We sell lifting gear to van owners, farmers and building crews, and they ask us for a compact jack that one person can carry and work alone.
We need a hand-pumped hydraulic bottle jack, used upright on firm ground.

1. Rated load: 8 tonnes (78.5 kN).
2. Lowered height: 260 mm at most, to go under a loaded axle or sill.
3. Powered lift: at least 120 mm at full load. Before pumping, the user must also be able to bring the head up by hand by at least 60 mm.
4. Effort: no more than 400 N at the hand at rated load. Each full stroke must raise the load by at least 1.2 mm.
5. The handle must stow in a tool locker 320 mm long.
6. Floor space without the handle: 150 x 160 mm at most.
7. Mass: 6.5 kg at most, ready for use with oil and handle.
8. The load stays up when pumping stops. The user lowers it gradually from the pumping position, with no tool beyond what comes with the jack.
9. It must not be possible to pump up more than 130% of the rated load. Reaching that limit must not let a raised load down.
10. Pumping on at the top of the lift must do no harm.
11. Use is occasional and outdoors, in rain and dirt. Between jobs the jack lies in a vehicle.
12. Volume: 100,000 a year. It sells in the middle of the market, so cost matters, but not ahead of safety.
13. We have machining, presswork, welding, painting and assembly. Regular suppliers cover iron and light-alloy castings, forgings, bar, tube and sheet, fasteners, springs, plastics and rubber, heat treatment, plating, seals and bearings.

## Design

**What 8 tonnes asks of the oil**

The bore sets the pressure, and through it almost everything else. A 40 mm bore needs 62 MPa at rated load and 72 MPa at an overload setting of 115%. That is past the 70 MPa of a stock polyurethane cup with a backing ring. A 50 mm bore is easy on the seal, but takes 23% more oil and, with the pump below, lifts only 1.15 mm a stroke. I choose 45 mm: 78,500 N / 1,590 mm² = 49.4 MPa.

**Reach within 260 mm**

The brief wants 120 mm of powered lift and 60 mm of adjustment. One plain ram could give all 180 mm. However, foot, piston, cap and saddle take 84.5 mm beyond the stroke, and the end-of-lift bypass another 4.5 mm, so the jack would stand 269 mm high. A telescopic ram would fit, but adds a second set of high-pressure seals.

A screw inside a hollow ram needs no seal. Its Tr24x5 thread has a lead angle of 4.2 degrees (5 mm over a 21.5 mm mean diameter), so it locks itself. It extends 70 mm, until a washer on its tail meets the ram's nut. The 18.3 mm neck carries 78,500 / 263 = 298 MPa. With the load 2 mm off centre, bending adds 261 MPa. The screw is therefore 42CrMo4, quenched and tempered.

The ram is 42CrMo4 tube, 34.8 mm outside and 25 mm inside. Its end face on the piston carries 207 MPa. Closed height is 210 mm.

**Reservoir round the cylinder**

A tank beside the cylinder needs its own sealed connections and takes floor space. I put the oil in the ring between a 54 mm cylinder and an 80 mm shell. Up to the filler hole that ring holds 2,366 mm² x 104 mm = 246 cm³, against 200 cm³ for the full stroke.

The cylinder is C45 tube with a 4.5 mm wall. In the plain wall, hoop stress at the bore is 274 MPa at rated load, so it is quenched, tempered and honed. It screws into the base onto a copper washer.

The shell is 1.5 mm DC01 tube, necked at the top. The cap screws onto the cylinder and clamps the shell against the base through two nylon rings. A 2 mm gap between cylinder end and cap shoulder ensures that the shell is what gets clamped.

**A pump for one hand**

Hand force and lift per stroke pull against each other. With a 14 mm plunger the hand would need 486 N; with a 10 mm plunger each stroke would lift only 1 mm. At 12 mm the plunger carries 78,500 / 14.06 = 5.58 kN, and its 20 mm stroke lifts 1.42 mm.

The socket's pins are 28 mm apart. A hand 45 mm from the end of the handle is 438 mm from the fulcrum, so it presses with 5,582 x 28 / 438 = 357 N before friction.

With a fixed fulcrum, the plunger pin would swing 6.6 mm sideways over 40 degrees, which a straight barrel cannot allow. The fulcrum therefore sits on two 86 mm links that rock. A nose on the links meets the plunger and ends the upstroke at 40 degrees. Another 30 degrees of handle would add only 5 mm of plunger travel.

The socket is one strip of 2.5 mm S355, wrapped into a 25 mm eye with two cheeks and welded down its nose. A tube welded to two plates would take three pieces and more welding.

The handle is two C45 tubes, 275 and 265 mm long, that plug 45 mm into each other and lock with a snap button. One tube of the same reach would be 495 mm long and would not stow.

**Valves and oil ways in the base**

The base is ductile iron. It carries the cylinder seat, pump boss, link lug and the oil ways. The ways are straight drillings, because cores this small and long would be hard to clean. Two break out at the side and are closed with pressed pins.

- Two 5 mm balls serve as inlet and outlet valves.
- The release valve is a 6 mm ball clamped by a screw at the front, on the side the handle points to. The notched handle end turns it, and two turns free the ball by 2.5 mm. A 4 mm spring pin in the side of the boss reaches into a neck on the screw and stops it after 2.8 mm, or 2.2 turns.
- The overload valve is a 2.5 mm ball on a 1.8 mm seat under a 148 N spring. As dimensioned it opens at 148 / 2.54 = 58 MPa, or 118% of the rating; the factory adjusts it to 115%. It sits before the outlet ball, so it limits the pump and cannot lower a raised load.
- A 1 mm hole in the cylinder wall spills the oil at 121 mm of lift. The solid stop comes at 125.5 mm.

**Making 100,000 a year**

- **Base and cap:** sand cast, with draft and machining stock. The cap's bore, seal groove and thread are turned in one chucking.
- **Cylinder and ram:** turned from drawn tube; the ram is then ground and hard-chromed.
- **Shell and handle tubes:** sawn from tube and drilled; a die necks the shell, and the outer handle tube is notched.
- **Piston, plunger and barrel:** turned from bar; the barrel uses hexagon bar and keeps its hexagon. The plunger is then ground and hard-chromed.
- **Socket and links:** stamped, so each has one thickness and plain bends, plus a dimple in each socket cheek round the link pin. The socket's ramps end at slots with 2.5 mm root radii.
- **Extension screw, release screw, pins, drilling plugs and ball holder:** cold headed, then cut, rolled or ground where they fit.
- **Filter, ball keeper, nylon rings, filler plug and handle sleeves:** moulded.
- **Copper washers:** blanked.
- **Overload spring:** coiled.
- **Bought:** balls, O-rings, cup and backing rings, split pins, release pin, stop washer and screw, adjusting screw, taper plug and snap button.

**Order of assembly**

1. Press the drilling plugs into the base until they lie 1 mm under its face, and stake iron over their ends. Drop in the balls and coin their seats, then fit keeper, filter, overload valve and release screw. Press in the release pin.
2. Lay in the copper washer and tighten the cylinder to 400 Nm.
3. Wind the extension screw into the ram and fit its stop from below. Press in the piston with its cup, and lower the ram into the cylinder.
4. Fit foot seal, shell, gasket and cap; tighten to 60 Nm.
5. Fit barrel, plunger, links, socket and pins.
6. Fill, bleed, plug and test. Set the overload valve, then seal its bore.
7. Push the sleeves onto the handle tubes and the snap button into the inner one.

**Check against the brief**

1. Rated load: the cylinder, ram and screw carry it by calculation at 49.4 MPa, and each jack is tested at load. Stress against yield is 386 of 490 MPa at the cylinder's thread root, 207 of 305 MPa where the ram meets the piston, and 298 + 261 = 559 of 750 MPa in the screw's neck. The pump's socket is still to be proved (see below).
2. Lowered height: met, 210 of 260 mm.
3. Lift: 70 mm by screw against 60 mm, met. The powered lift is 121 mm by its dimensions, against 120 mm; pump filling near the top is to be tested (see below).
4. Effort: 357 N without friction and an estimated 390 N with it, so the margin to 400 N is thin and to be tested; if it is missed, the handle tubes must be longer. Lift per stroke: 1.42 mm with a full pump, so 1.2 mm is met while the pump delivers 85%; near full lift that is open.
5. Stowing: met; the longer tube is 276 of 320 mm with its sleeve.
6. Floor space: met, about 132 x 142 mm of 150 x 160 mm with the release screw open.
7. Mass: not shown. The estimate is 6.27 kg dry + 0.21 kg of oil = 6.48 kg of 6.5 kg, and castings vary by more than the 0.02 kg left. The hollow ram and thin shell aren't enough for the limit, so the powered lift is kept to 121 mm. With cylinder, ram and shell 18 mm longer, at 14 g/mm with the oil, the jack would weigh 0.25 kg more and be 0.23 kg over. Mass and lift both have little to spare, so a finished jack must be weighed and its lift measured. Weight must first come off the base; if the lift is short, the bypass hole must move up.
8. Holding and lowering: the means are there; leakage, upright and lying, and gradual lowering at full load are to be tested. If the load sinks too fast, the return way needs a throttle. Beyond about three turns the release screw's O-ring would leave the bore. A raised load can't depend on instructions for that, so the pin stops the screw after 2.2 turns.
9. Overload: met, 115% as set against 130%.
10. End of lift: the bypass spills the oil, with a solid stop behind it. The cup's lip passes the hole under full pressure, so its wear there is to be tested.
11. Weather: the means against rain are there; rusting is to be tested. Dirt is not answered yet: ram and plunger have no wipers, so cap and barrel must get them. Bare steel would rust in rain, so ram and plunger are hard-chromed, 0.02 mm thick. The plunger has only 0.05 mm of play in its barrel, so both are ground 0.04 mm smaller first: for the plunger, 11.91 + 2 x 0.02 = 11.95 mm in a 12 mm bore.
12. Cost: not costed; suppliers' prices at 100,000 a year are needed before release.

**Weak spots still open**

- The socket is the life limit. I estimate at least 130 full-load lifts, to be proved on a rig. It will bed in by about 0.04 mm at its mouth, and its pin holes bear 143 MPa. The buyer must still say how many lifts are needed; if more, the strip must be thicker.
- The plug in the delivery way has to hold against 58 MPa x 28.3 mm² = 1.64 kN. I don't trust that to its press fit alone, so it sits 1 mm deep with iron staked over its end. Its push-out force must still be tested, or it could fly out at someone. If that force is too low, a threaded plug must replace it.
- The reservoir has no vent. The rising ram leaves 951 mm² x 121 mm = 115 cm³ for the trapped air to fill, so pump filling near full lift must be tested. If the pump starves, the filler plug needs a breather.

**Tests before release**

Two tests hold up release for safety: the push-out force of the delivery plug and the life of the socket. Mass, lift and effort must also be measured on finished jacks, and leakage, lowering, the cup's wear, pump filling and rusting tested.

design.py (build123d, millimetres) builds the pieces and their assembly, and ends with product, the parts list, where each made piece names the folder of its shop programs. Its other words: bodies: what moves as one, the first standing still; joins: how the copies of a body hold; joints: a tree, each at 0 in the pose drawn; after: joints that move first; holds_by: the pair that keeps a setting, or hand, or load; flexible: thin and springy; stops: copies that meet at the end of a range; loops: pins that close a linkage; springs: their two ends; order: each copy with the way it comes from, and how far; show: about six seconds of the product at work; beside: lies by the product; carries: the load of its use; yearly: how many are made in a year; spec: the ratings, loads, sizes and flows of such a product. Part 1 of 2:

FILE: design.py
"""Hydraulic bottle jack, 8 tonnes: 45 bore, 12 plunger, 494 bar at rated load."""

import functools
import math

from build123d import *


RATED_N = 78500
DRAFT = 2
POINT = 118  # drills; the edge of the hole in their cone is a ball's seat
REAMER_STOCK, REAMER_SHORT = 0.2, 0.6
FINE_PITCH, CREST_PLAY = 1.5, 0.1  # cylinder, barrel and overload valve threads; turned ones are 6g
STAND = (Align.CENTER, Align.CENTER, Align.MIN)
HANG = (Align.CENTER, Align.CENTER, Align.MAX)

# Base casting
FOOT_W, FOOT_L, FOOT_R = 110, 131, 9  # the back half mirrors the front
RIM_H, RIM_W, WEB_T = 9.5, 6.5, 5
RING_D, RING_H = 90, 43
RIB_W, RIB_ANGLE, RIB_ROOT, RIB_TOE = 8.5, 52, (38, 31), (73.5, 9.3)  # root and toe: radius, height
PUMP_X, PUMP_Y, BOSS_R, BOSS_H, BOSS_FLARE = 57, 5, 16.5, 46, 8
PAD_X, PAD_Y, PAD_H = 75, (-4.5, 19), 22
LUG_Y, LUG_Z, LUG_R, LUG_CAST_W = 45, 21, 9.5, 15.5
LUG_W, LUG_STEP, LUG_FLANK_Y, LUG_CUTTER = 9, 11, 33, 8  # milled flanks
RELEASE_Y, RELEASE_Z, RELEASE_TILT, RELEASE_BOSS = -57.5, 27.5, 15, (26, 39.5, 11.5)  # boss: width, height, top radius
RELIEF_X, RELIEF_BOSS = -57, (28, 36, 6)

# Seats and oil ways of the base
SEAT_D, SEAT_W, SEAT_Z = 80.5, 3, 38.5  # the groove that the shell stands in
RESERVOIR_Z, FLOOR_Z = 44, 24
UNDERCUT_W, UNDERCUT_EXTRA = 3.5, 0.5
POCKET_Z, POCKET_THREAD = 30, 13.5
WAY_D, PORT_D, BALL_SEAT_D, BALL_ROOM_D = 5, 3, 3.5, 6
CHECK_BALL, RELEASE_BALL, RELIEF_BALL = 5, 6, 2.5
SUCTION_X, SUCTION_Y, SUCTION_Z, INLET_APEX = 31, PUMP_Y + 3.5, 16, 24
DELIVERY_X, DELIVERY_Y, DELIVERY_Z, OUTLET_X, OUTLET_APEX = PUMP_X - 4, PUMP_Y - 3, 9, 15, 13.5
RETURN_R, RELEASE_PORT_Y = 31.5, -15.5
RELEASE_D, RELEASE_PITCH, RELEASE_TAPPED, RELEASE_DRILLED = 12, 1.25, 14, 16
STEM_BORE, STEM_DEPTH, RELEASE_ROOM_D, RELEASE_APEX, RELEASE_WAY = 10, 24, 7, 32, 44
PLUG_D, PLUG_L, PLUG_TIGHT, PLUG_SUNK = 6, 15, 0.04, 1  # iron is staked over the sunk ends
KEEPER_D, KEEPER_H, KEEPER_WALL, KEEPER_BAR = 9, 3.5, 1.3, 1.5
FILTER_D, FILTER_H, FILTER_WALL, FILTER_HOLE = 7, 5, 1, 1
PLASTIC_TIGHT = 0.2

# Overload valve, at the end of the delivery way and so before the outlet ball: it limits the pump and never lets the load down
RELIEF_Z, RELIEF_D, RELIEF_TAPPED, RELIEF_DRILLED = 10.5, 12, 23, 43.8
RELIEF_ROOM_D, RELIEF_APEX, RELIEF_SEAT_D, RELIEF_SEAT_L = 4, 44, 1.8, 4
VALVE_PLUG_L, VALVE_PLUG_SUNK, ADJUSTER_L, HEX_SOCKET = 10, 1, 8, (6, 4.5)
SPRING_WIRE, SPRING_D, SPRING_COILS, SPRING_FREE, SPRING_FITTED = 1.6, 9, 5, 21.5, 17  # 148 N; the screw sets it to open at 115% of the rating
HOLDER_NOSE, HOLDER_FLANGE, HOLDER_STEM_D, HOLDER_DIMPLE, RELIEF_LIFT = (5.4, 2), (9, 2), 5.4, 1, 1.5

# Shell and cap
SHELL_D, SHELL_H, SHELL_T, SHOULDER_R, SHOULDER_FLAT = 80, 141, 1.5, 10, 0.4
FILLER_D, FILLER_H = 8, 112
FLANGE_D, FLANGE_H, CAP_AF, CAP_H, CAP_CROWN_D, CAP_TURN, CAP_MOUTH = 68, 6, 55, 15, 53, 25, (38, 3)
SPIGOT_D, SPIGOT_L, CAP_STOP, VENT_D, VENT_Z, VENT_ROOM = 59, 22, 7, 2, -4.5, (37, 4)
TAKE_UP = 2  # between the cylinder's end and the cap's shoulder, so that the cap clamps the shell
GASKET = (FLANGE_D, SPIGOT_D + 0.4, 1.5)  # outside, inside, thickness
FOOT_SEAL = (SEAT_D - 0.2, SEAT_D - 2 * SEAT_W + 0.2, 1.5)
GLAND_Z, GLAND_D, GLAND_W, RAM_RING = 4, 40.7, 4.8, (34.5, 3.55)

# Cylinder and piston
CYLINDER_D, BORE, FOOT_THREAD, TOP_D, TOP_THREAD, RUN_OUT = 54, 45, 20, 52, 16, 3
CYLINDER_CHAMFER, CYLINDER_LEAD, BYPASS_D, BYPASS_H = 1, (1.3, 3.5), 1, 127.5
CYLINDER_WASHER = (52, 36, 1)
PISTON_H, PISTON_PAD, PISTON_SPIGOT, PISTON_HOLLOW, PISTON_TIGHT = 26, (22, 2), (26, 14), (20, 24), 0.05
PISTON_GROOVE, PISTON_LIP_D, CUP_H, PISTON_BACKING = (35, 5.5, 9), 39.5, 7, 1.5  # groove: diameter, start, width
PISTON_PLAY, RAM_PLAY = 0.12, 0.2  # together they take up the run-out of the cap's thread

# Ram and extension screw: Tr24x5 to ISO 2904
RAM_D, RAM_L, RAM_BORE, NUT_L, NUT_CHAMFER = 35, 150.5, 25, 30, 1
TR_D, TR_PITCH, TR_ROOT_W, TR_ANGLE, TR_CLEAR = 24, 5, 1.8, 30, 0.5
TR_MINOR = TR_D - TR_PITCH
EXTENSION, NECK_L, NECK_ROOT_R, TAIL_L = 70, 8, 1, 3
STOP_WASHER, STOP_SCREW, TAIL_TAPPED, TAIL_DRILLING = (24, 8.4, 2), (8, 12), 12, (6.8, 17)
SADDLE_D, SADDLE_H, SADDLE_R, SADDLE_TURN = 33, 9.5, 2, 42
GROOVE_D, GROOVE_DEPTH, RAM_EDGE_R = 6, 2.5, 2

# Pump
BARREL_D, BARREL_L, BARREL_AF, BARREL_HEX, BARREL_THREAD, BARREL_TURN = 22, 57.5, 22, 16, 19.5, 50
BARREL_NOSE, BARREL_FLOOR, BARREL_WASHER = (20, 3.5), 2.5, (20, 14, 1.5)
PLUNGER_D, PLUNGER_L, PLUNGER_TOP, PLUNGER_PLAY = 12, 69, 8, 0.05
BARREL_BODY, BARREL_LEAD, TIP_LEAD = BARREL_D - CREST_PLAY, (0.9, 1.5), (0.7, 1.5)  # lead-ins: radial, axial
PLUNGER_GROOVE, PLUNGER_RING, PLUNGER_BACKING = (8.7, 4, 4), (8.5, 2), 1.2

# Socket: one strip wrapped into an eye and welded down its nose; lengths from the plunger pin
SOCKET_T = 2.5
SOCKET_BORE, SOCKET_Z, SOCKET_FRONT, SOCKET_BACK, FLANK_ANGLE = 25, 30, -37, 40, 44
CHEEK_GAP, CHEEK_FRONT, CHEEK_DROP, CHEEK_CORNER, NECK_R = 6.2, -16, 10.5, 7, 1.5 * SOCKET_T  # gap: from the middle
BEAK_BACK, BEAK_RISE = -28, 2  # the nose, where the strip's ends lie together; the weld's bead is left off
WING_ANGLE, WING_TOP, WING_SLOT, SLOT_ROOT_R = 38, (8.5, 16), SOCKET_T, 2.5  # the ramps from nose to cheeks are bent, not pressed, and so end at a slot
DIMPLE_D, DIMPLE_H = 13, 1.5  # the cheeks step in to the links round the pin only
PIN_SPAN, SOCKET_TILT, SOCKET_TOP_TILT = 28, 10, 40
LINK_L, LINK_W, LINK_T, LINK_KINKS, LINK_BEND_R, LINK_JOGGLE = 86, 18, 4, (50, 73), 6, 4.9
NOSE_DROP, NOSE_R, NOSE_ROOT_R = 7, 4, 1.5  # the links' stop nose
PIN_HOLE, PIN_D, PIN_HEAD, PIN_TAIL = 8, 7.8, (11.5, 2.5), 5
COTTER_HOLE, COTTER_GAP = 2, 1.3

# Release screw
HUB_D, EAR_SPAN, EAR_W, EAR_T, EAR_R, EAR_ROOT_R, EAR_TURN, RELEASE_OUT = 13.5, 26, 5, 4.5, 1.5, 3.5, 45, 9
RELEASE_THREAD, STEM_L, STEM_PLAY, TIP_D = 19, 13, 0.1, 5.5
RELEASE_PIN, RELEASE_PIN_HOLE = (4 + PLUG_TIGHT, 2.4, 8), 4  # spring pin as fitted: outside, inside, length
RELEASE_PIN_AT, RELEASE_PIN_IN = 12.5, 3.3  # its depth from the boss's face, and its end's distance from the screw's axis
RELEASE_NECK_D, RELEASE_STOP = 6, 2.8  # the screw's travel until the end of its neck meets the pin
STEM_GROOVE, STEM_RING = (7.1, 1.5, 2.5), (7.1, 1.8)

# Handle: the inner tube plugs into the outer one and is locked by a snap button
OUTER_TUBE, INNER_TUBE = (24, 2), (19, 2)
OUTER_L, INNER_L = 275, 265
OVERLAP, BUTTON_AT, NOTCH, NOTCH_FLARE = 45, 18, (8, 10), 1.5
BUTTON_D, BUTTON_STAND, BUTTON_HOLES, BUTTON_LEAF = 6, 4.5, (6.3, 6.5), (38, 8, 0.5)  # holes: inner, outer
SLEEVE_L, SLEEVE_T, SLEEVE_LIP, SLEEVE_TIGHT, SLEEVE_CLEAR = 14, 1, 1.2, 0.6, 0.2
OUTER_AT, INNER_AT, TUBE_HEADING = (-167, -20.5), (-147, -32), 56

# Places that follow from the sizes
SHELL_Z = SEAT_Z + FOOT_SEAL[2]
CAP_Z = SHELL_Z + SHELL_H + GASKET[2]
CYLINDER_Z = FLOOR_Z + CYLINDER_WASHER[2]
CYLINDER_L = CAP_Z - CAP_STOP - TAKE_UP - CYLINDER_Z
CYLINDER_MINOR, TOP_MINOR = (d - 1.0825 * FINE_PITCH for d in (CYLINDER_D, TOP_D))
RAM_Z = FLOOR_Z + PISTON_H
STROKE = CAP_Z - CAP_STOP - RAM_Z
BARREL_Z = POCKET_Z + BARREL_WASHER[2]
CHEEK_OUT = CHEEK_GAP + SOCKET_T
LONG_GRIP, SHORT_GRIP = 2 * (LINK_JOGGLE + LINK_T), 2 * CHEEK_OUT - DIMPLE_H
RELEASE_AXIS = Vector(0, -math.cos(math.radians(RELEASE_TILT)), math.sin(math.radians(RELEASE_TILT)))
RELEASE_FACE = Plane((0, RELEASE_Y, RELEASE_Z), x_dir=(1, 0, 0), z_dir=RELEASE_AXIS)
RELIEF_FACE = Plane((RELIEF_X, DELIVERY_Y, RELIEF_Z), x_dir=(0, -1, 0), z_dir=(-1, 0, 0))


def point_length(d):
    return d / 2 / math.tan(math.radians(POINT / 2))


def seated(ball, hole):
    """Height of a ball's centre over the apex of its drilled seat."""
    on_cone = ball / 2 / math.sin(math.radians(POINT / 2))
    on_edge = point_length(hole) + math.sqrt(ball**2 - hole**2) / 2
    return on_cone if hole < ball * math.cos(math.radians(POINT / 2)) else on_edge


def pin_height(tilt):
    """Height of the plunger pin, with the socket's mouth raised by tilt."""
    reach = LUG_Y - PUMP_Y - PIN_SPAN * math.cos(math.radians(tilt))
    return LUG_Z + math.sqrt(LINK_L**2 - reach**2) + PIN_SPAN * math.sin(math.radians(tilt))


def link_lean(tilt):
    return math.degrees(math.asin((LUG_Y - PUMP_Y - PIN_SPAN * math.cos(math.radians(tilt))) / LINK_L))


def nose_reach(tilt):
    """How far the links' nose stands from the upper eye, so that it meets the plunger at this tilt."""
    lean, gap = math.radians(link_lean(tilt)), PIN_SPAN * math.cos(math.radians(tilt)) - (PLUNGER_D - PLUNGER_PLAY) / 2
    return NOSE_R + (gap - NOSE_R - (LINK_W / 2 - NOSE_R) * math.sin(lean)) / math.cos(lean)


PIN_Z = pin_height(SOCKET_TILT)
NOSE_L = nose_reach(SOCKET_TOP_TILT)
INLET_BALL_Z = INLET_APEX + seated(CHECK_BALL, BALL_SEAT_D)
OUTLET_BALL_Z = OUTLET_APEX + seated(CHECK_BALL, BALL_SEAT_D)
RELEASE_BALL_AT = RELEASE_APEX - seated(RELEASE_BALL, BALL_SEAT_D)
RELIEF_BALL_AT = RELIEF_APEX - seated(RELIEF_BALL, RELIEF_SEAT_D)
SPRING_AT = RELIEF_BALL_AT - RELIEF_BALL / math.sqrt(2) + HOLDER_DIMPLE - HOLDER_NOSE[1] - HOLDER_FLANGE[1]

# Drillings: mouth, direction, diameter, depth to the drill's tip
DOWN = (0, 0, -1)
TOP_DRILLINGS = [
    ((PUMP_X, SUCTION_Y, POCKET_Z), DOWN, BALL_ROOM_D, POCKET_Z - INLET_APEX),
    ((OUTLET_X, DELIVERY_Y, FLOOR_Z), DOWN, BALL_ROOM_D, FLOOR_Z - OUTLET_APEX),
    ((SUCTION_X, SUCTION_Y, RESERVOIR_Z), DOWN, BALL_SEAT_D, RESERVOIR_Z - SUCTION_Z + 1),
    ((PUMP_X, SUCTION_Y, POCKET_Z), DOWN, BALL_SEAT_D, POCKET_Z - SUCTION_Z + 1),
    ((OUTLET_X, DELIVERY_Y, FLOOR_Z), DOWN, BALL_SEAT_D, FLOOR_Z - DELIVERY_Z + 1),
    ((DELIVERY_X, DELIVERY_Y, POCKET_Z), DOWN, PORT_D, POCKET_Z - DELIVERY_Z + 1),
    ((0, RELEASE_PORT_Y, FLOOR_Z), DOWN, PORT_D, 9.5),
    ((0, -RETURN_R, RESERVOIR_Z), DOWN, PORT_D, 23),
    ((-RETURN_R, DELIVERY_Y, RESERVOIR_Z), DOWN, PORT_D, RESERVOIR_Z - RELIEF_Z - 2),
]
PAD_DRILLINGS = [
    ((PAD_X, SUCTION_Y, SUCTION_Z), (-1, 0, 0), WAY_D, PAD_X - SUCTION_X + 4),
    ((PAD_X, DELIVERY_Y, DELIVERY_Z), (-1, 0, 0), WAY_D, PAD_X - RELIEF_X - RELIEF_APEX - RELIEF_SEAT_L),
]
RELEASE_DRILLINGS = [(RELEASE_FACE.origin, -RELEASE_AXIS, d, depth) for d, depth in (
    (10.8, RELEASE_DRILLED + point_length(10.8)), (RELEASE_ROOM_D, RELEASE_APEX), (BALL_SEAT_D, RELEASE_WAY + 2))]
RELIEF_DRILLINGS = [(RELIEF_FACE.offset(-start).origin, (1, 0, 0), d, tip - start) for d, start, tip in (
    (RELIEF_D - FINE_PITCH, 0, RELIEF_DRILLED), (RELIEF_ROOM_D, RELIEF_DRILLED - 3, RELIEF_APEX), (RELIEF_SEAT_D, RELIEF_APEX - 2, RELIEF_APEX + RELIEF_SEAT_L + 3))]
RELEASE_PIN_MID = RELEASE_FACE.offset(-RELEASE_PIN_AT).origin
PIN_DRILLINGS = [(RELEASE_PIN_MID + Vector(RELEASE_BOSS[0] / 2, 0, 0), (-1, 0, 0), RELEASE_PIN_HOLE, RELEASE_BOSS[0] / 2)]
REAMINGS = [*((mouth, way, PLUG_D, PLUG_L + PLUG_SUNK + 1) for mouth, way, _, _ in PAD_DRILLINGS), (RELEASE_FACE.origin, -RELEASE_AXIS, STEM_BORE, STEM_DEPTH)]
REAMER_PILOTS = [(mouth, way, d - REAMER_STOCK, depth + REAMER_SHORT + point_length(d)) for mouth, way, d, depth in REAMINGS]


def turned(*profile):
    """A solid of revolution about z, from (radius, height) corners."""
    with BuildPart() as body:
        with BuildSketch(Plane.XZ):
            Polygon(*profile, align=None)
        revolve(axis=Axis.Z)
    return body.part


def drilled(mouth, way, d, depth):
    hole = turned((0, -1), (d / 2, -1), (d / 2, depth - point_length(d)), (0, depth))
    return Plane(mouth, z_dir=way) * hole


def ring(outside, inside, height):
    with BuildPart() as body:
        with BuildSketch():
            Circle(outside / 2)
            Circle(inside / 2, mode=Mode.SUBTRACT)
        extrude(amount=height)
    return body.part


def ring_seat():
    """The round seat for the shell, flowing into the pump boss."""
    flare = math.radians(BOSS_FLARE)
    tangent_x, root_x = PUMP_X + BOSS_R * math.sin(flare), 25
    tip, root = BOSS_R * math.cos(flare), BOSS_R / math.cos(flare) + (PUMP_X - root_x) * math.tan(flare)
    with BuildPart() as seat:
        with BuildSketch() as plan:
            Circle(RING_D / 2)
            with Locations((PUMP_X, PUMP_Y)):
                Circle(BOSS_R)
            Polygon((root_x, PUMP_Y - root), (tangent_x, PUMP_Y - tip), (tangent_x, PUMP_Y + tip), (root_x, PUMP_Y + root), align=None)
            fillet(plan.vertices().filter_by_position(Axis.X, root_x, RING_D / 2), 3)
        extrude(amount=BOSS_H, taper=DRAFT)
        with BuildSketch(Plane.XY.offset(RING_H)):
            Rectangle(2 * PUMP_X, FOOT_L)
            with Locations((PUMP_X + 6, PUMP_Y)):
                Circle(BOSS_R + 3, mode=Mode.SUBTRACT)
        extrude(amount=BOSS_H - RING_H, taper=-5, mode=Mode.SUBTRACT)
        fillet(seat.edges().group_by(Axis.Z)[-1], 2)
        fillet([e for e in seat.edges().filter_by_position(Axis.Z, RING_H - 0.01, RING_H + 0.01) if e.center().X < SHELL_D / 2], 1.5)
    return seat.part


def valve_boss(width, height, top_r, face, edge_r):
    """An arched boss that runs along -y to its face."""
    with BuildPart() as boss:
        with BuildSketch(Plane.XZ) as arch:
            Trapezoid(width, height, 90 - DRAFT, align=(Align.CENTER, Align.MIN))
            fillet(arch.vertices().group_by(Axis.Y)[-1], top_r)
        extrude(amount=FOOT_L / 2 + 4)
        split(bisect_by=face, keep=Keep.BOTTOM)
        fillet(boss.faces().sort_by(Axis.Y)[0].edges().sort_by(Axis.Z)[1:], edge_r)
    return boss.part


def corner_rib():
    end = RIB_TOE[0] + 16
    with BuildPart() as rib:
        with BuildSketch(Plane.XZ) as side:
            Polygon((RIB_ROOT[0], 0), (end, 0), (end, RIB_TOE[1]), RIB_TOE, RIB_ROOT, align=None)
            fillet(side.vertices().group_by(Axis.Y)[1].sort_by(Axis.X)[0], 4)
        extrude(amount=RIB_W / 2, both=True)
        draft(rib.faces().filter_by(Axis.Y), Plane.XY, DRAFT)
        fillet([e for e in rib.edges() if e.center().Z > RIB_TOE[1] - 1 and RIB_ROOT[0] + 1 < e.center().X < end - 1], 2.5)
    return rib.part


def foot_rim():
    with BuildPart() as rim:
        with BuildSketch():
            RectangleRounded(FOOT_W, FOOT_L, FOOT_R)
        extrude(amount=RIM_H, taper=DRAFT)
        with BuildSketch(Plane.XY.offset(RIM_H)):
            RectangleRounded(FOOT_W - 2 * RIM_W, FOOT_L - 2 * RIM_W, FOOT_R - 3)
        extrude(amount=WEB_T - RIM_H, taper=20, mode=Mode.SUBTRACT)
        fillet(rim.edges().group_by(Axis.Z)[-1], 1.8)
        fillet(rim.edges().filter_by_position(Axis.Z, WEB_T - 0.01, WEB_T + 0.01), 2)
    return rim.part


def link_lug(seat):
    """The lug for the links, blended into the pump boss of the seat."""
    with BuildPart() as lug:
        with BuildSketch(Plane.YZ.offset(PUMP_X)) as side:
            with Locations(((PUMP_Y + LUG_Y + LUG_R) / 2, 0)):
                Trapezoid(LUG_Y + LUG_R - PUMP_Y + 1, LUG_Z + LUG_R, 90 - DRAFT, align=(Align.CENTER, Align.MIN))
            fillet(side.vertices().group_by(Axis.Y)[-1].sort_by(Axis.X)[-1], LUG_R)
        extrude(amount=LUG_CAST_W / 2, both=True)
        draft(lug.faces().filter_by(Axis.X), Plane.XY, 1.5)
        add(seat)
        fillet(lug.edges(Select.NEW), 2)
    return lug.part


def drilling_pad():
    with BuildPart() as pad:
        with BuildSketch():
            Polygon((PUMP_X, PUMP_Y - BOSS_R + 1), (PAD_X + 2.5, PAD_Y[0]), (PAD_X + 2.5, PAD_Y[1]), (PUMP_X, PUMP_Y + BOSS_R - 1), align=None)
        extrude(amount=PAD_H + 12, taper=DRAFT)
        split(bisect_by=Plane((PAD_X, 0, PAD_H), z_dir=(1, 0, 1)), keep=Keep.BOTTOM)
    return pad.part

@functools.cache
def base_casting():
    lean = math.tan(math.radians(DRAFT))
    bosses = [ring_seat(), valve_boss(*RELEASE_BOSS, RELEASE_FACE, 1),
              Rot(0, 0, -90) * valve_boss(*RELIEF_BOSS, Plane((0, RELIEF_X, 0), z_dir=(0, -1, lean)), 3)]
    ribs = [Rot(0, 0, turn + side * RIB_ANGLE) * corner_rib() for turn in (0, 180) for side in (1, -1)]
    with BuildPart() as casting:
        Box(2 * FOOT_L, 2 * FOOT_L, WEB_T, align=STAND)
        add(bosses + ribs)
        fillet(casting.edges(Select.NEW).filter_by_position(Axis.Z, WEB_T + 0.1, RING_H - 1), 3)
        web = casting.faces().filter_by(Axis.Z).filter_by_position(Axis.Z, WEB_T - 0.1, WEB_T + 0.1).sort_by(SortBy.AREA)[-1]
        fillet(web.inner_wires()[0].edges(), 1.5)
        with BuildSketch():
            RectangleRounded(FOOT_W - RIM_W, FOOT_L - RIM_W, FOOT_R - 3)
        extrude(amount=BOSS_H, mode=Mode.INTERSECT)
        add([link_lug(bosses[0]) + drilling_pad(), *bosses[1:]])
        add(foot_rim())
    return casting.part

def make_base():
    with BuildPart() as base:
        add(base_casting())
        with Locations((0, 0, SEAT_Z)):  # the shell's groove, round the reservoir's floor
            Cylinder(SEAT_D / 2, RING_H - SEAT_Z, align=STAND, mode=Mode.SUBTRACT)
            Cylinder(SEAT_D / 2 - SEAT_W, RESERVOIR_Z - SEAT_Z, align=STAND)
        with Locations((0, 0, FLOOR_Z)):  # the recess centres the washer
            Cylinder(CYLINDER_MINOR / 2, CYLINDER_WASHER[2], align=STAND, mode=Mode.SUBTRACT)
        with Locations((0, 0, CYLINDER_Z)):  # M54x1.5 for the cylinder
            Cylinder(CYLINDER_D / 2, RESERVOIR_Z - CYLINDER_Z, align=STAND, mode=Mode.SUBTRACT)
            Cylinder((CYLINDER_D + UNDERCUT_EXTRA) / 2, UNDERCUT_W, align=STAND, mode=Mode.SUBTRACT)
        with Locations((PUMP_X, PUMP_Y, BOSS_H)):  # M22x1.5 for the barrel
            Cylinder(BARREL_D / 2, POCKET_THREAD, align=HANG, mode=Mode.SUBTRACT)
            Cylinder((BARREL_D - FINE_PITCH) / 2, BOSS_H - POCKET_Z, align=HANG, mode=Mode.SUBTRACT)
        with Locations((OUTLET_X, DELIVERY_Y, FLOOR_Z)):
            Cylinder(KEEPER_D / 2, KEEPER_H, align=HANG, mode=Mode.SUBTRACT)
        with Locations((SUCTION_X, SUCTION_Y, RESERVOIR_Z)):
            Cylinder(FILTER_D / 2, FILTER_H, align=HANG, mode=Mode.SUBTRACT)
        with Locations((PAD_X, PUMP_Y, 0)):
            Box(5, 3 * BOSS_R, BOSS_H, align=(Align.MIN, Align.CENTER, Align.MIN), mode=Mode.SUBTRACT)
        with BuildSketch(Plane.XY.offset(LUG_STEP)):  # the lug's flanks
            for x in (PUMP_X - (LUG_W + LUG_CUTTER) / 2, PUMP_X + (LUG_W + LUG_CUTTER) / 2):
                SlotCenterPoint((x, LUG_Y), (x, LUG_FLANK_Y), LUG_CUTTER)
        extrude(amount=LUG_Z + LUG_R, mode=Mode.SUBTRACT)
        with Locations((PUMP_X, LUG_Y, LUG_Z)):
            Cylinder(PIN_HOLE / 2, LUG_CAST_W, rotation=(0, 90, 0), mode=Mode.SUBTRACT)
        with Locations(RELEASE_FACE):  # M12x1.25
            Cylinder(RELEASE_D / 2, 2 * RELEASE_TAPPED, mode=Mode.SUBTRACT)
        with Locations(RELIEF_FACE):  # M12x1.5
            Cylinder(RELIEF_D / 2, RELIEF_TAPPED, align=HANG, mode=Mode.SUBTRACT)
        for holes in (TOP_DRILLINGS, PAD_DRILLINGS, REAMER_PILOTS, RELEASE_DRILLINGS, RELIEF_DRILLINGS, PIN_DRILLINGS):
            add([drilled(*hole) for hole in holes], mode=Mode.SUBTRACT)
        for mouth, way, d, depth in REAMINGS:
            with Locations(Plane(mouth, z_dir=way)):
                Cylinder(d / 2, depth, align=STAND, mode=Mode.SUBTRACT)
    return base.part


def make_cylinder():
    """M54x1.5 below and M52x1.5 above; the bypass hole spills the oil at full lift."""
    r, top, step = CYLINDER_D / 2, TOP_D / 2, CYLINDER_L - TOP_THREAD - RUN_OUT
    with BuildPart() as cylinder:
        add(turned((BORE / 2, 0), (r, 0), (r, step + top - r), (top, step), (top, CYLINDER_L), (BORE / 2, CYLINDER_L)))
        chamfer([face.outer_wire().edge() for face in cylinder.faces().filter_by(Axis.Z)], CYLINDER_CHAMFER)
        with Locations((0, 0, CYLINDER_L)):  # lead-in for the piston's cup
            Cone(BORE / 2, BORE / 2 + CYLINDER_LEAD[0], CYLINDER_LEAD[1], align=HANG, mode=Mode.SUBTRACT)
        with Locations(Plane.YZ * Pos(0, BYPASS_H)):
            Cylinder(BYPASS_D / 2, CYLINDER_D, align=STAND, mode=Mode.SUBTRACT)
    return cylinder.part


def shell_form(inset):
    """The necked tube as a solid, at inset from its outer face. The shoulder ends in a flat land for the gasket."""
    with BuildPart() as tube:
        Cylinder(SHELL_D / 2 - inset, SHELL_H + SHOULDER_FLAT - inset, align=STAND)
        fillet(tube.edges().sort_by(Axis.Z)[-1], SHOULDER_R - inset)
        split(bisect_by=Plane.XY.offset(SHELL_H - inset), keep=Keep.BOTTOM)
    return tube.part


SHELL_HOLE = SPIGOT_D + 0.5


def make_shell():
    with BuildPart() as shell:
        add(shell_form(0))
        add(shell_form(SHELL_T), mode=Mode.SUBTRACT)
        Cylinder(SHELL_HOLE / 2, SHELL_H, align=STAND, mode=Mode.SUBTRACT)
        with Locations(Plane.XZ * Pos(0, FILLER_H)):
            Cylinder(FILLER_D / 2, SHELL_D, align=HANG, mode=Mode.SUBTRACT)
    return shell.part


def cap_head(flange_d):
    """Flange and crowned hexagon."""
    with BuildPart() as head:
        Cylinder(FLANGE_D, FLANGE_H, align=STAND)
        with BuildSketch(Plane.XY.offset(FLANGE_H)):
            RegularPolygon(CAP_AF / 2, 6, major_radius=False)
        extrude(amount=CAP_H - FLANGE_H, taper=DRAFT)
        fillet(head.edges().filter_by(GeomType.LINE).filter_by_position(Axis.Z, FLANGE_H - 0.1, FLANGE_H + 0.1), 1.5)
        add(turned((0, 0), (flange_d / 2, 0), (flange_d / 2, FLANGE_H + 2), (FLANGE_D / 2, CAP_H - 4), (CAP_CROWN_D / 2, CAP_H), (0, CAP_H)), mode=Mode.INTERSECT)
    return head.part


def make_cap():
    """Origin under the flange, which clamps the shell on the base. M52x1.5 inside; the shoulder stops the piston."""
    with BuildPart() as cap:
        add(cap_head(FLANGE_D))
        Cylinder(SPIGOT_D / 2, SPIGOT_L, align=HANG)
        chamfer(cap.edges().sort_by(Axis.Z)[0], 1)
        Hole(RAM_D / 2)
        with Locations((0, 0, CAP_H)):
            Cone(CAP_MOUTH[0] / 2 - CAP_MOUTH[1], CAP_MOUTH[0] / 2, CAP_MOUTH[1], align=HANG, mode=Mode.SUBTRACT)
        with Locations((0, 0, -CAP_STOP)):
            Cylinder(TOP_D / 2, SPIGOT_L, align=HANG, mode=Mode.SUBTRACT)
            Cylinder((TOP_D + UNDERCUT_EXTRA) / 2, UNDERCUT_W, align=HANG, mode=Mode.SUBTRACT)
            add(turned((0, 0), (VENT_ROOM[0] / 2, 0), (VENT_ROOM[0] / 2, VENT_ROOM[1]), (RAM_D / 2, VENT_ROOM[1] + 1), (0, VENT_ROOM[1] + 1)), mode=Mode.SUBTRACT)
        with Locations((0, 0, GLAND_Z)):
            Cylinder(GLAND_D / 2, GLAND_W, align=STAND, mode=Mode.SUBTRACT)
        with Locations(Plane.YZ * Pos(0, VENT_Z)):  # vents the room above the piston
            Cylinder(VENT_D / 2, SPIGOT_D, align=STAND, mode=Mode.SUBTRACT)
    return cap.part


def thread_grooves(root_r, open_r, top, turns):
    """One trapezoidal groove a turn, right-handed, from the height top downward."""
    flare = abs(open_r - root_r) * math.tan(math.radians(TR_ANGLE / 2))
    with BuildPart() as groove:
        with BuildLine() as path:
            Helix(TR_PITCH, TR_PITCH, root_r)
        with BuildSketch(Plane.XZ):
            Polygon((root_r, -TR_ROOT_W / 2), (open_r, -TR_ROOT_W / 2 - flare), (open_r, TR_ROOT_W / 2 + flare), (root_r, TR_ROOT_W / 2), align=None)
        sweep(path=path.line, is_frenet=True)
    return [Pos(0, 0, top - TR_PITCH * (k + 1)) * groove.part for k in range(turns)]


PISTON_SEAT = [(PISTON_SPIGOT[0] / 2 + 0.5, 0), (PISTON_SPIGOT[0] / 2, 0.5), (PISTON_SPIGOT[0] / 2, PISTON_SPIGOT[1] + 1), (RAM_BORE / 2 - 0.5, PISTON_SPIGOT[1] + 3)]


def make_ram():
    with BuildPart() as ram:
        add(ring(RAM_D - RAM_PLAY, TR_MINOR, RAM_L))
        chamfer(ram.edges().filter_by(GeomType.CIRCLE).group_by(SortBy.RADIUS)[0].sort_by(Axis.Z)[-1], NUT_CHAMFER)
        fillet(ram.edges().filter_by(GeomType.CIRCLE).group_by(SortBy.RADIUS)[-1].sort_by(Axis.Z)[-1], RAM_EDGE_R)
        Cylinder(RAM_BORE / 2, RAM_L - NUT_L, align=STAND, mode=Mode.SUBTRACT)
        add(turned((0, 0), *PISTON_SEAT, (0, PISTON_SEAT[-1][1])), mode=Mode.SUBTRACT)
        for groove in thread_grooves((TR_D + TR_CLEAR) / 2, TR_MINOR / 2 - 0.3, RAM_L + TR_PITCH / 2, NUT_L // TR_PITCH + 1):
            add(groove, mode=Mode.SUBTRACT)
    return ram.part


def grooved(d, start, width):
    return Pos(0, 0, start) * ring(2 * d, d, width)


PISTON_NOSE = [(PISTON_PAD[0] / 2, 0), (PISTON_PAD[0] / 2, PISTON_PAD[1]), (PISTON_GROOVE[0] / 2, PISTON_PAD[1]), (PISTON_LIP_D / 2, PISTON_GROOVE[1] - 0.7)]


def make_piston():
    """The cup and its backing ring snap over the low lip; the land above them guides."""
    r, spigot = (BORE - PISTON_PLAY) / 2, (PISTON_SPIGOT[0] + PISTON_TIGHT) / 2
    top, lip_z = PISTON_H + PISTON_SPIGOT[1], PISTON_GROOVE[1]
    with BuildPart() as piston:
        add(turned((0, 0), *PISTON_NOSE, (PISTON_LIP_D / 2, lip_z), (r, lip_z),
                   (r, PISTON_H - 0.5), (r - 0.5, PISTON_H), (spigot, PISTON_H), (spigot, top - 2), (spigot - 0.7, top), (0, top)))
        add(grooved(*PISTON_GROOVE), mode=Mode.SUBTRACT)
        with Locations((0, 0, top)):
            Cylinder(PISTON_HOLLOW[0] / 2, PISTON_HOLLOW[1], align=HANG, mode=Mode.SUBTRACT)
    return piston.part


SCREW_CORE = TR_MINOR - TR_CLEAR
NECK_D = SCREW_CORE - 0.2
SCREW_L = NUT_L + EXTENSION


def make_extension_screw():
    """Origin under the saddle. M8 in the tail, for the washer that keeps it from being wound out."""
    threaded = SCREW_L - TAIL_L
    with BuildPart() as screw:
        add(turned((0, 0), (0, -SCREW_L), (NECK_D / 2, -SCREW_L), (NECK_D / 2, -threaded), (TR_D / 2, 2 - threaded),
                   (TR_D / 2, -NECK_L), (NECK_D / 2, -NECK_L), (NECK_D / 2, 0)))
        for groove in thread_grooves(SCREW_CORE / 2, TR_D / 2 + 0.3, -TR_PITCH, SCREW_L // TR_PITCH - 1):
            add(groove, mode=Mode.SUBTRACT)
        with BuildPart():
            Cylinder(SADDLE_D / 2, SADDLE_H, align=STAND)
            chamfer(edges().sort_by(Axis.Z)[0], 0.5)
            fillet(edges().sort_by(Axis.Z)[-1], SADDLE_R)
            for side in (Plane.XZ, Plane.YZ):
                with BuildSketch(side):
                    with Locations((0, SADDLE_H - GROOVE_DEPTH + GROOVE_D / 2)):
                        Circle(GROOVE_D / 2)
                extrude(amount=SADDLE_D, both=True, mode=Mode.SUBTRACT)
        fillet(screw.edges().filter_by(GeomType.CIRCLE).filter_by_position(Axis.Z, -0.1, 0.1).sort_by(SortBy.RADIUS)[0], NECK_ROOT_R)
        add(drilled((0, 0, -SCREW_L), (0, 0, 1), *TAIL_DRILLING), mode=Mode.SUBTRACT)
        with Locations((0, 0, -SCREW_L)):
            Cylinder(STOP_SCREW[0] / 2, TAIL_TAPPED, align=STAND, mode=Mode.SUBTRACT)
    return screw.part


def make_barrel():
    """M22x1.5 below. Its floor stops the plunger and keeps the inlet ball in."""
    r, nose, corner = BARREL_BODY / 2, BARREL_NOSE[0] / 2, BARREL_AF / math.sqrt(3) + 0.1
    under = BARREL_L - BARREL_HEX
    with BuildPart() as barrel:
        with BuildSketch():
            RegularPolygon(BARREL_AF / 2, 6, major_radius=False)
        extrude(amount=BARREL_L)
        add(turned((0, 0), (nose, 0), (nose, BARREL_NOSE[1]), (r, BARREL_NOSE[1] + 1), (r, under), (corner, under + 1),
                   (corner, BARREL_L - 1.2), (r - 0.3, BARREL_L), (0, BARREL_L)), mode=Mode.INTERSECT)
        bore = PLUNGER_D / 2
        add(turned((0, 0), (PORT_D / 2, 0), (PORT_D / 2, BARREL_FLOOR), (bore - REAMER_STOCK / 2, BARREL_FLOOR), (bore - REAMER_STOCK / 2, BARREL_FLOOR + REAMER_SHORT),
                   (bore, BARREL_FLOOR + REAMER_SHORT), (bore, BARREL_L - BARREL_LEAD[1]), (bore + BARREL_LEAD[0], BARREL_L), (0, BARREL_L)), mode=Mode.SUBTRACT)
    return barrel.part


def make_plunger():
    r, top = (PLUNGER_D - PLUNGER_PLAY) / 2, PLUNGER_L + PLUNGER_TOP
    with BuildPart() as plunger:
        add(turned((0, 0), (r - TIP_LEAD[0], 0), (r, TIP_LEAD[1]), (r, top - 1), (r - 1, top), (0, top)))
        add(grooved(*PLUNGER_GROOVE), mode=Mode.SUBTRACT)
        with Locations((0, 0, PLUNGER_L)):
            Cylinder(PIN_HOLE / 2, PLUNGER_D, rotation=(0, 90, 0), mode=Mode.SUBTRACT)
    return plunger.part


def neck_at(gap):
    """How far down the flank the bend of a leg begins, which stands at gap from the middle."""
    flank = math.radians(FLANK_ANGLE)
    return (SOCKET_BORE / 2 * math.cos(flank) - (NECK_R + SOCKET_T) * (1 - math.cos(flank)) - gap) / math.sin(flank)


BEND_K, BEND_RELIEF, BLANK_R = 0.43, SOCKET_T / 2, 0.5
WING_ROOT, WING_BEND = BEAK_BACK + BEND_RELIEF, math.radians(WING_ANGLE) * (NECK_R + BEND_K * SOCKET_T)
WING_END = CHEEK_FRONT - WING_SLOT
SLOT_ROOT = neck_at(CHEEK_GAP) - SLOT_ROOT_R
FLANK_EDGE = [(BEAK_BACK, neck_at(0) - BEND_RELIEF), (CHEEK_FRONT - 2 * SLOT_ROOT_R, SLOT_ROOT), (CHEEK_FRONT, SLOT_ROOT)]  # along the socket, down the flank


def socket_section(gap):
    """The right half of the drop-shaped eye, and its leg."""
    mid, leg, flank = (SOCKET_BORE + SOCKET_T) / 2, gap + SOCKET_T / 2, math.radians(FLANK_ANGLE)
    with BuildSketch() as section:
        with BuildLine():
            eye = CenterArc((0, SOCKET_Z), mid, -FLANK_ANGLE, 90 + FLANK_ANGLE)
            FilletPolyline(eye @ 0, (leg, SOCKET_Z - mid / math.sin(flank) + leg / math.tan(flank)), (leg, -CHEEK_DROP), radius=NECK_R + SOCKET_T / 2)
        trace(line_width=SOCKET_T)
    return section.sketch


def socket_wing():
    length, (low, high) = WING_END - WING_ROOT - WING_BEND, WING_TOP
    with BuildPart() as wing:
        with BuildSketch():
            with BuildLine():
                root = Line((SOCKET_T / 2, BEAK_BACK), (SOCKET_T / 2, WING_ROOT))
                bend = JernArc(root @ 1, root % 1, NECK_R + SOCKET_T / 2, -WING_ANGLE)
                PolarLine(bend @ 1, length, 90 - WING_ANGLE)
            trace(line_width=SOCKET_T)
        extrude(amount=low, dir=(0, 0, 1))
        extrude(wing.faces().sort_by(Axis.Z)[0], CHEEK_DROP)
        with BuildSketch(Plane(bend @ 1, x_dir=bend % 1, z_dir=(bend % 1).cross(Vector(0, 0, 1)))) as peak:
            Polygon((0, low), (length, low), (length, high), align=None)
            fillet(peak.vertices().sort_by(Axis.Y)[-1], BLANK_R)
        extrude(amount=SOCKET_T / 2, both=True)
    return wing.part


def make_socket():
    flank = Plane((0, 0, SOCKET_Z), x_dir=(0, 1, 0), z_dir=Vector(-1, 0, 0).rotate(Axis.Y, FLANK_ANGLE))
    with BuildPart() as socket:
        for gap, start, end in ((0, SOCKET_FRONT, CHEEK_FRONT), (CHEEK_GAP, CHEEK_FRONT, SOCKET_BACK)):
            with BuildSketch(Plane.XZ.offset(-end)):
                add(socket_section(gap))
            extrude(amount=end - start, dir=(0, -1, 0))
        with BuildSketch(flank) as slot:
            Polygon(*FLANK_EDGE, (CHEEK_FRONT, 2 * SOCKET_Z), (BEAK_BACK, 2 * SOCKET_Z), align=None)
            fillet(slot.vertices().group_by(Axis.Y)[0], SLOT_ROOT_R)
        extrude(amount=2 * SOCKET_Z, both=True, mode=Mode.SUBTRACT)
        add(socket_wing())
        for x, mode in ((CHEEK_GAP, Mode.ADD), (CHEEK_OUT, Mode.SUBTRACT)):
            with Locations(Plane.YZ.offset(x) * Pos(PIN_SPAN, 0)):
                Cone(DIMPLE_D / 2, DIMPLE_D / 2 + DIMPLE_H, DIMPLE_H, align=HANG, mode=mode)
        with BuildSketch(Plane.YZ):
            Polygon((SOCKET_FRONT, BEAK_RISE - CHEEK_DROP), (BEAK_BACK, -CHEEK_DROP), (SOCKET_BACK - CHEEK_CORNER, -CHEEK_DROP), (SOCKET_BACK, CHEEK_CORNER - CHEEK_DROP),
                    (SOCKET_BACK, 2 * SOCKET_Z), (SOCKET_FRONT, 2 * SOCKET_Z), align=None)
            with Locations((0, 0), (PIN_SPAN, 0)):
                Circle(PIN_HOLE / 2, mode=Mode.SUBTRACT)
        extrude(amount=SOCKET_BORE, mode=Mode.INTERSECT)
        mirror(about=Plane.YZ)
    return socket.part

def make_link_right():
    """Origin in the upper eye, on the inner face. The joggle takes the lower eye round the lug; the nose ends the upstroke."""
    with BuildPart() as link:
        with BuildSketch(Plane.XZ):
            with BuildLine():
                mid = LINK_T / 2
                FilletPolyline((mid, LINK_W), (mid, -LINK_KINKS[0]), (mid + LINK_JOGGLE, -LINK_KINKS[1]), (mid + LINK_JOGGLE, -LINK_L - LINK_W), radius=LINK_BEND_R + mid)
                offset(amount=mid)
            make_face()
        extrude(amount=LINK_W, both=True)
        with BuildSketch(Plane.YZ) as outline:
            SlotCenterPoint((0, -LINK_L / 2), (0, 0), LINK_W)
            Polygon((0, LINK_W / 2), (-NOSE_L, LINK_W / 2), (-NOSE_L, -NOSE_DROP), (0, -NOSE_DROP), align=None)
            fillet(outline.vertices().group_by(Axis.X)[0], NOSE_R)
            fillet(outline.vertices().sort_by_distance((-LINK_W / 2, -NOSE_DROP, 0))[0], NOSE_ROOT_R)
            with Locations((0, 0), (0, -LINK_L)):
                Circle(PIN_HOLE / 2, mode=Mode.SUBTRACT)
        extrude(amount=LINK_W, both=True, mode=Mode.INTERSECT)
    return link.part


def make_link_left():
    return make_link_right().mirror(Plane.YZ)


def pin_profile(grip):
    r, head, end = PIN_D / 2, PIN_HEAD[0] / 2, -grip - PIN_TAIL
    return [(0, end), (r - 0.6, end), (r, end + 0.6), (r, 0), (head, 0), (head, PIN_HEAD[1] - 0.5), (head - 0.5, PIN_HEAD[1]), (0, PIN_HEAD[1])]


def pivot_pin(grip):
    with BuildPart() as pin:
        add(turned(*pin_profile(grip)))
        with Locations((0, 0, -grip - COTTER_GAP)):
            Cylinder(COTTER_HOLE / 2, 2 * PIN_D, rotation=(90, 0, 0), mode=Mode.SUBTRACT)
    return pin.part


def make_long_pin():
    return pivot_pin(LONG_GRIP)


def make_short_pin():
    return pivot_pin(SHORT_GRIP)

RELEASE_L = RELEASE_OUT + RELEASE_BALL_AT - RELEASE_BALL / 2
STEM_END = RELEASE_THREAD + STEM_L
RELEASE_NECK_END = RELEASE_OUT + RELEASE_PIN_AT + RELEASE_PIN[0] / 2 + RELEASE_STOP


def release_ears():
    with BuildSketch() as ears:
        Circle(HUB_D / 2)
        RectangleRounded(EAR_SPAN, EAR_W, EAR_R)
        fillet([v for v in ears.vertices() if abs(v.X) < HUB_D / 2], EAR_ROOT_R)
    return ears.sketch


def make_release_screw():
    """Origin under the head. M12x1.25; the tip clamps the ball on its seat, and a pin in the neck keeps the screw from being wound out."""
    r, stem, neck = RELEASE_D / 2, (STEM_BORE - STEM_PLAY) / 2, RELEASE_NECK_D / 2
    with BuildPart() as screw:
        with BuildSketch():
            add(release_ears())
        extrude(amount=EAR_T)
        add(turned((0, 0), (r, 0), (r, 1 - RELEASE_THREAD), (stem, -RELEASE_THREAD), (neck, -RELEASE_THREAD), (neck, -RELEASE_NECK_END), (stem, -RELEASE_NECK_END), (stem, -STEM_END), (TIP_D / 2, -STEM_END - 1), (TIP_D / 2, -RELEASE_L), (0, -RELEASE_L)))
        fillet(screw.edges().filter_by(GeomType.CIRCLE).filter_by(lambda e: math.isclose(e.radius, r)).sort_by(Axis.Z)[-1], 0.5)
        add(Pos(0, 0, -STEM_END) * grooved(*STEM_GROOVE), mode=Mode.SUBTRACT)
    return screw.part


HOLDER_STEM_L = SPRING_FITTED - RELIEF_LIFT
HOLDER_PROFILE = [(0, -HOLDER_FLANGE[1] - HOLDER_NOSE[1] + HOLDER_DIMPLE), (HOLDER_DIMPLE, -HOLDER_FLANGE[1] - HOLDER_NOSE[1]),
                  (HOLDER_NOSE[0] / 2, -HOLDER_FLANGE[1] - HOLDER_NOSE[1]), (HOLDER_NOSE[0] / 2, -HOLDER_FLANGE[1]), (HOLDER_FLANGE[0] / 2, -HOLDER_FLANGE[1]),
                  (HOLDER_FLANGE[0] / 2, 0), (HOLDER_STEM_D / 2, 0), (HOLDER_STEM_D / 2, HOLDER_STEM_L), (0, HOLDER_STEM_L)]


def make_ball_holder():
    """Carries the overload ball; its stem guides the spring, and stops short of the screw, which leaves room to set it."""
    return turned(*HOLDER_PROFILE)


def make_relief_spring():
    return ring(SPRING_D, SPRING_D - 2 * SPRING_WIRE, SPRING_FITTED)


PLUG_PROFILE = [(0, -PLUG_L), (PLUG_D / 2 - 0.4, -PLUG_L), ((PLUG_D + PLUG_TIGHT) / 2, 1 - PLUG_L), ((PLUG_D + PLUG_TIGHT) / 2, 0), (0, 0)]


def make_drilling_plug():
    return turned(*PLUG_PROFILE)


def make_ball_keeper():
    """The outlet ball lifts against the bar, and the oil passes on both sides of it. The cylinder washer overlaps its rim."""
    r = (KEEPER_D + PLASTIC_TIGHT) / 2
    with BuildPart() as keeper:
        add(turned((0, 0), (r - 0.3, 0), (r, 0.6), (r, KEEPER_H), (0, KEEPER_H)))
        with BuildSketch():
            Circle(KEEPER_D / 2 - KEEPER_WALL)
            Rectangle(KEEPER_D, KEEPER_BAR, mode=Mode.SUBTRACT)
        extrude(amount=KEEPER_H, taper=-1, mode=Mode.SUBTRACT)
    return keeper.part


def make_filter():
    """Flush with the reservoir's floor; the suction draws it onto its seat."""
    r, room = (FILTER_D + PLASTIC_TIGHT) / 2, FILTER_D / 2 - FILTER_WALL
    with BuildPart() as thimble:
        add(turned((room + 0.1, 0), (r - 0.3, 0), (r, 0.6), (r, FILTER_H), (0, FILTER_H), (0, FILTER_H - FILTER_WALL), (room - 0.1, FILTER_H - FILTER_WALL)))
        with PolarLocations(room - 0.8, 6), Locations((0, 0, FILTER_H)):
            Cylinder(FILTER_HOLE / 2, FILTER_WALL, align=HANG, mode=Mode.SUBTRACT)
    return thimble.part


def make_filler_plug():
    """Origin under the head; the bead snaps behind the shell's wall."""
    neck, wall = FILLER_D / 2 + 0.5, SHELL_T + 0.3
    with BuildPart() as plug:
        add(turned((0, 3), (6.5, 3), (6.5, 0), (neck, 0), (neck, -wall), (neck + 0.5, -wall - 0.3), (neck + 0.5, -wall - 1), (neck - 1.2, -6), (0, -6)))
        fillet(plug.edges().filter_by(GeomType.CIRCLE).sort_by(Axis.Z)[-1], 2)
    return plug.part


def handle_tube(size, length, hole, at):
    d, wall = size
    with BuildPart() as tube:
        add(ring(d, d - 2 * wall, length))
        with Locations((0, 0, at)):  # for the snap button
            Cylinder(hole / 2, d, rotation=(-90, 0, 0), align=STAND, mode=Mode.SUBTRACT)
    return tube.part


def make_outer_tube():
    """Its notched end goes into the socket, or over the release screw's ears."""
    width, depth = NOTCH
    with BuildPart() as tube:
        add(handle_tube(OUTER_TUBE, OUTER_L, BUTTON_HOLES[1], OVERLAP - BUTTON_AT))
        with BuildSketch(Plane.XZ), Locations((0, OUTER_L)):
            SlotOverall(2 * depth, width, rotation=90)
            RegularPolygon(width / 2 + NOTCH_FLARE, 4)
        extrude(amount=OUTER_TUBE[0], both=True, mode=Mode.SUBTRACT)
    return tube.part


def make_inner_tube():
    return handle_tube(INNER_TUBE, INNER_L, BUTTON_HOLES[0], INNER_L - BUTTON_AT)


def sleeve(d, wall):
    r, grip, lip = d / 2 + SLEEVE_T, (d - SLEEVE_TIGHT) / 2, d / 2 - wall + SLEEVE_CLEAR
    end = SLEEVE_L - SLEEVE_LIP
    with BuildPart() as body:
        add(turned((lip, -SLEEVE_LIP), (r - 0.1, -SLEEVE_LIP), (r, end), (grip, end), (grip, 0), (lip, 0)))
        fillet(body.edges().filter_by(GeomType.CIRCLE).group_by(Axis.Z)[0].sort_by(SortBy.RADIUS)[-1], 0.6)
    return body.part


def make_outer_sleeve():
    return sleeve(*OUTER_TUBE)


def make_inner_sleeve():
    return sleeve(*INNER_TUBE)


def make_foot_seal():
    return ring(*FOOT_SEAL)


def make_cap_gasket():
    return ring(*GASKET)


def make_cylinder_washer():
    return ring(*CYLINDER_WASHER)


def make_barrel_washer():
    return ring(*BARREL_WASHER)


# Bought parts
def make_ball(d):
    with BuildPart() as ball:
        Sphere(d / 2)
    return ball.part


def make_o_ring(bore, cord):
    with BuildPart() as o_ring:
        Torus((bore + cord) / 2, cord / 2)
    return o_ring.part


def make_backing_ring(outside, inside, thickness):
    """Hard polyurethane: keeps the seal out of the running gap."""
    return ring(outside, inside, thickness)


def make_piston_cup():
    """U-cup: the heel lies on z = 0, and the lips, spread wider than the groove, point down toward the pressure."""
    r, w = PISTON_GROOVE[0] / 2, (BORE - PISTON_GROOVE[0]) / 2
    half = [(0.25, 1), (0.48, 1), (0.6, 0.82), (0.48, 0.4), (0.48, 0.06), (0.43, 0)]  # shares of the width, from its middle, and of the height
    corners = [(0, 0.55), *half, *((-x, z) for x, z in reversed(half))]
    return turned(*((r + w * (0.5 + x), -CUP_H * z) for x, z in corners))


def make_headless_screw(length):
    with BuildPart() as screw:
        Cylinder(RELIEF_D / 2, length, align=HANG)
        chamfer(screw.edges().sort_by(Axis.Z)[0], 0.6)
        with BuildSketch():
            RegularPolygon(HEX_SOCKET[0] / 2, 6, major_radius=False)
        extrude(amount=-HEX_SOCKET[1], mode=Mode.SUBTRACT)
    return screw.part


def make_stop_screw():
    """ISO 4762 M8."""
    with BuildPart() as screw:
        Cylinder(STOP_SCREW[0] / 2, STOP_SCREW[1], align=HANG)
        Cylinder(6.5, 8, align=STAND)
        with BuildSketch(Plane.XY.offset(8)):
            RegularPolygon(3, 6, major_radius=False)
        extrude(amount=-4.4, mode=Mode.SUBTRACT)
    return screw.part


def make_snap_button():
    """As fitted: the tube's axis is z, and the button points to +y."""
    length, width, t = BUTTON_LEAF
    d, wall = INNER_TUBE
    seat, flat = math.sqrt((d - 2 * wall) ** 2 - width**2) / 2 - 0.05, BUTTON_D / 2 + 2
    y, back = seat - t / 2, flat - length
    with BuildPart() as button:
        with BuildSketch(Plane.YZ):
            with BuildLine():
                FilletPolyline((y, flat), (y, -flat), (2.4, back), (-2.4, back), (-y, -flat), (-y, flat), radius=1.8)
            trace(line_width=t)
        extrude(amount=width / 2, both=True)
        with Locations((0, seat, 0)):
            Cylinder(BUTTON_D / 2, d / 2 + BUTTON_STAND - seat, rotation=(-90, 0, 0), align=STAND)
        fillet(button.faces().sort_by(Axis.Y)[-1].edges(), 2)
    return button.part


def make_split_pin():
    """ISO 1234 2 x 16 as fitted, with its legs opened. Origin at the middle of the pin that it secures."""
    r, half = 0.85, PIN_D / 2 + 0.5
    with BuildPart() as cotter:
        Cylinder(r, 2 * half)
        with Locations((0, 0, half + 1.5)):
            Torus(1.25, 0.55, rotation=(90, 0, 0))
        for side in (1, -1):
            with Locations(Pos(0, 0, -half) * Rot(0, side * 82, 0)):
                Cylinder(0.5, 16 - 2 * half, align=HANG)
    return cotter.part


def lying(at, d, length):
    sag = math.degrees(math.asin(SLEEVE_T / (length - SLEEVE_L + SLEEVE_LIP)))
    return Pos(*at, d / 2 + SLEEVE_T + 0.05) * Rot(0, 0, TUBE_HEADING) * Rot(0, 90 + sag, 0)


SOCKET_AT = Pos(PUMP_X, PUMP_Y, PIN_Z) * Rot(-SOCKET_TILT, 0, 0)
UPPER_PIN_AT = SOCKET_AT * Pos(0, PIN_SPAN, 0)
LINK_AT = Pos(UPPER_PIN_AT.position) * Rot(link_lean(SOCKET_TILT), 0, 0)
LOWER_PIN_AT = Pos(PUMP_X, LUG_Y, LUG_Z)
PLUNGER_AT = Pos(PUMP_X, PUMP_Y, PIN_Z - PLUNGER_L)
RELEASE_AT = RELEASE_FACE.location * Pos(0, 0, RELEASE_OUT) * Rot(0, 0, -EAR_TURN)
RELIEF_AT = RELIEF_FACE.location
OUTER_LIES, INNER_LIES = lying(OUTER_AT, OUTER_TUBE[0], OUTER_L), lying(INNER_AT, INNER_TUBE[0], INNER_L) * Rot(0, 0, 90)

if __name__ == "__main__":
    long_pin, split_pin, plug = make_long_pin(), make_split_pin(), make_drilling_plug()
    check_ball = make_ball(CHECK_BALL)
    tail = Pos(0, 0, RAM_Z + RAM_L - SCREW_L - STOP_WASHER[2])
    pins = [(SOCKET_AT * Pos(-CHEEK_OUT, 0, 0), LONG_GRIP), (LOWER_PIN_AT * Pos(-LONG_GRIP / 2, 0, 0), LONG_GRIP), (UPPER_PIN_AT * Pos(-CHEEK_OUT, 0, 0), SHORT_GRIP)]
    heads = [at * Pos(grip, 0, 0) * Rot(0, 90, 0) for at, grip in pins]
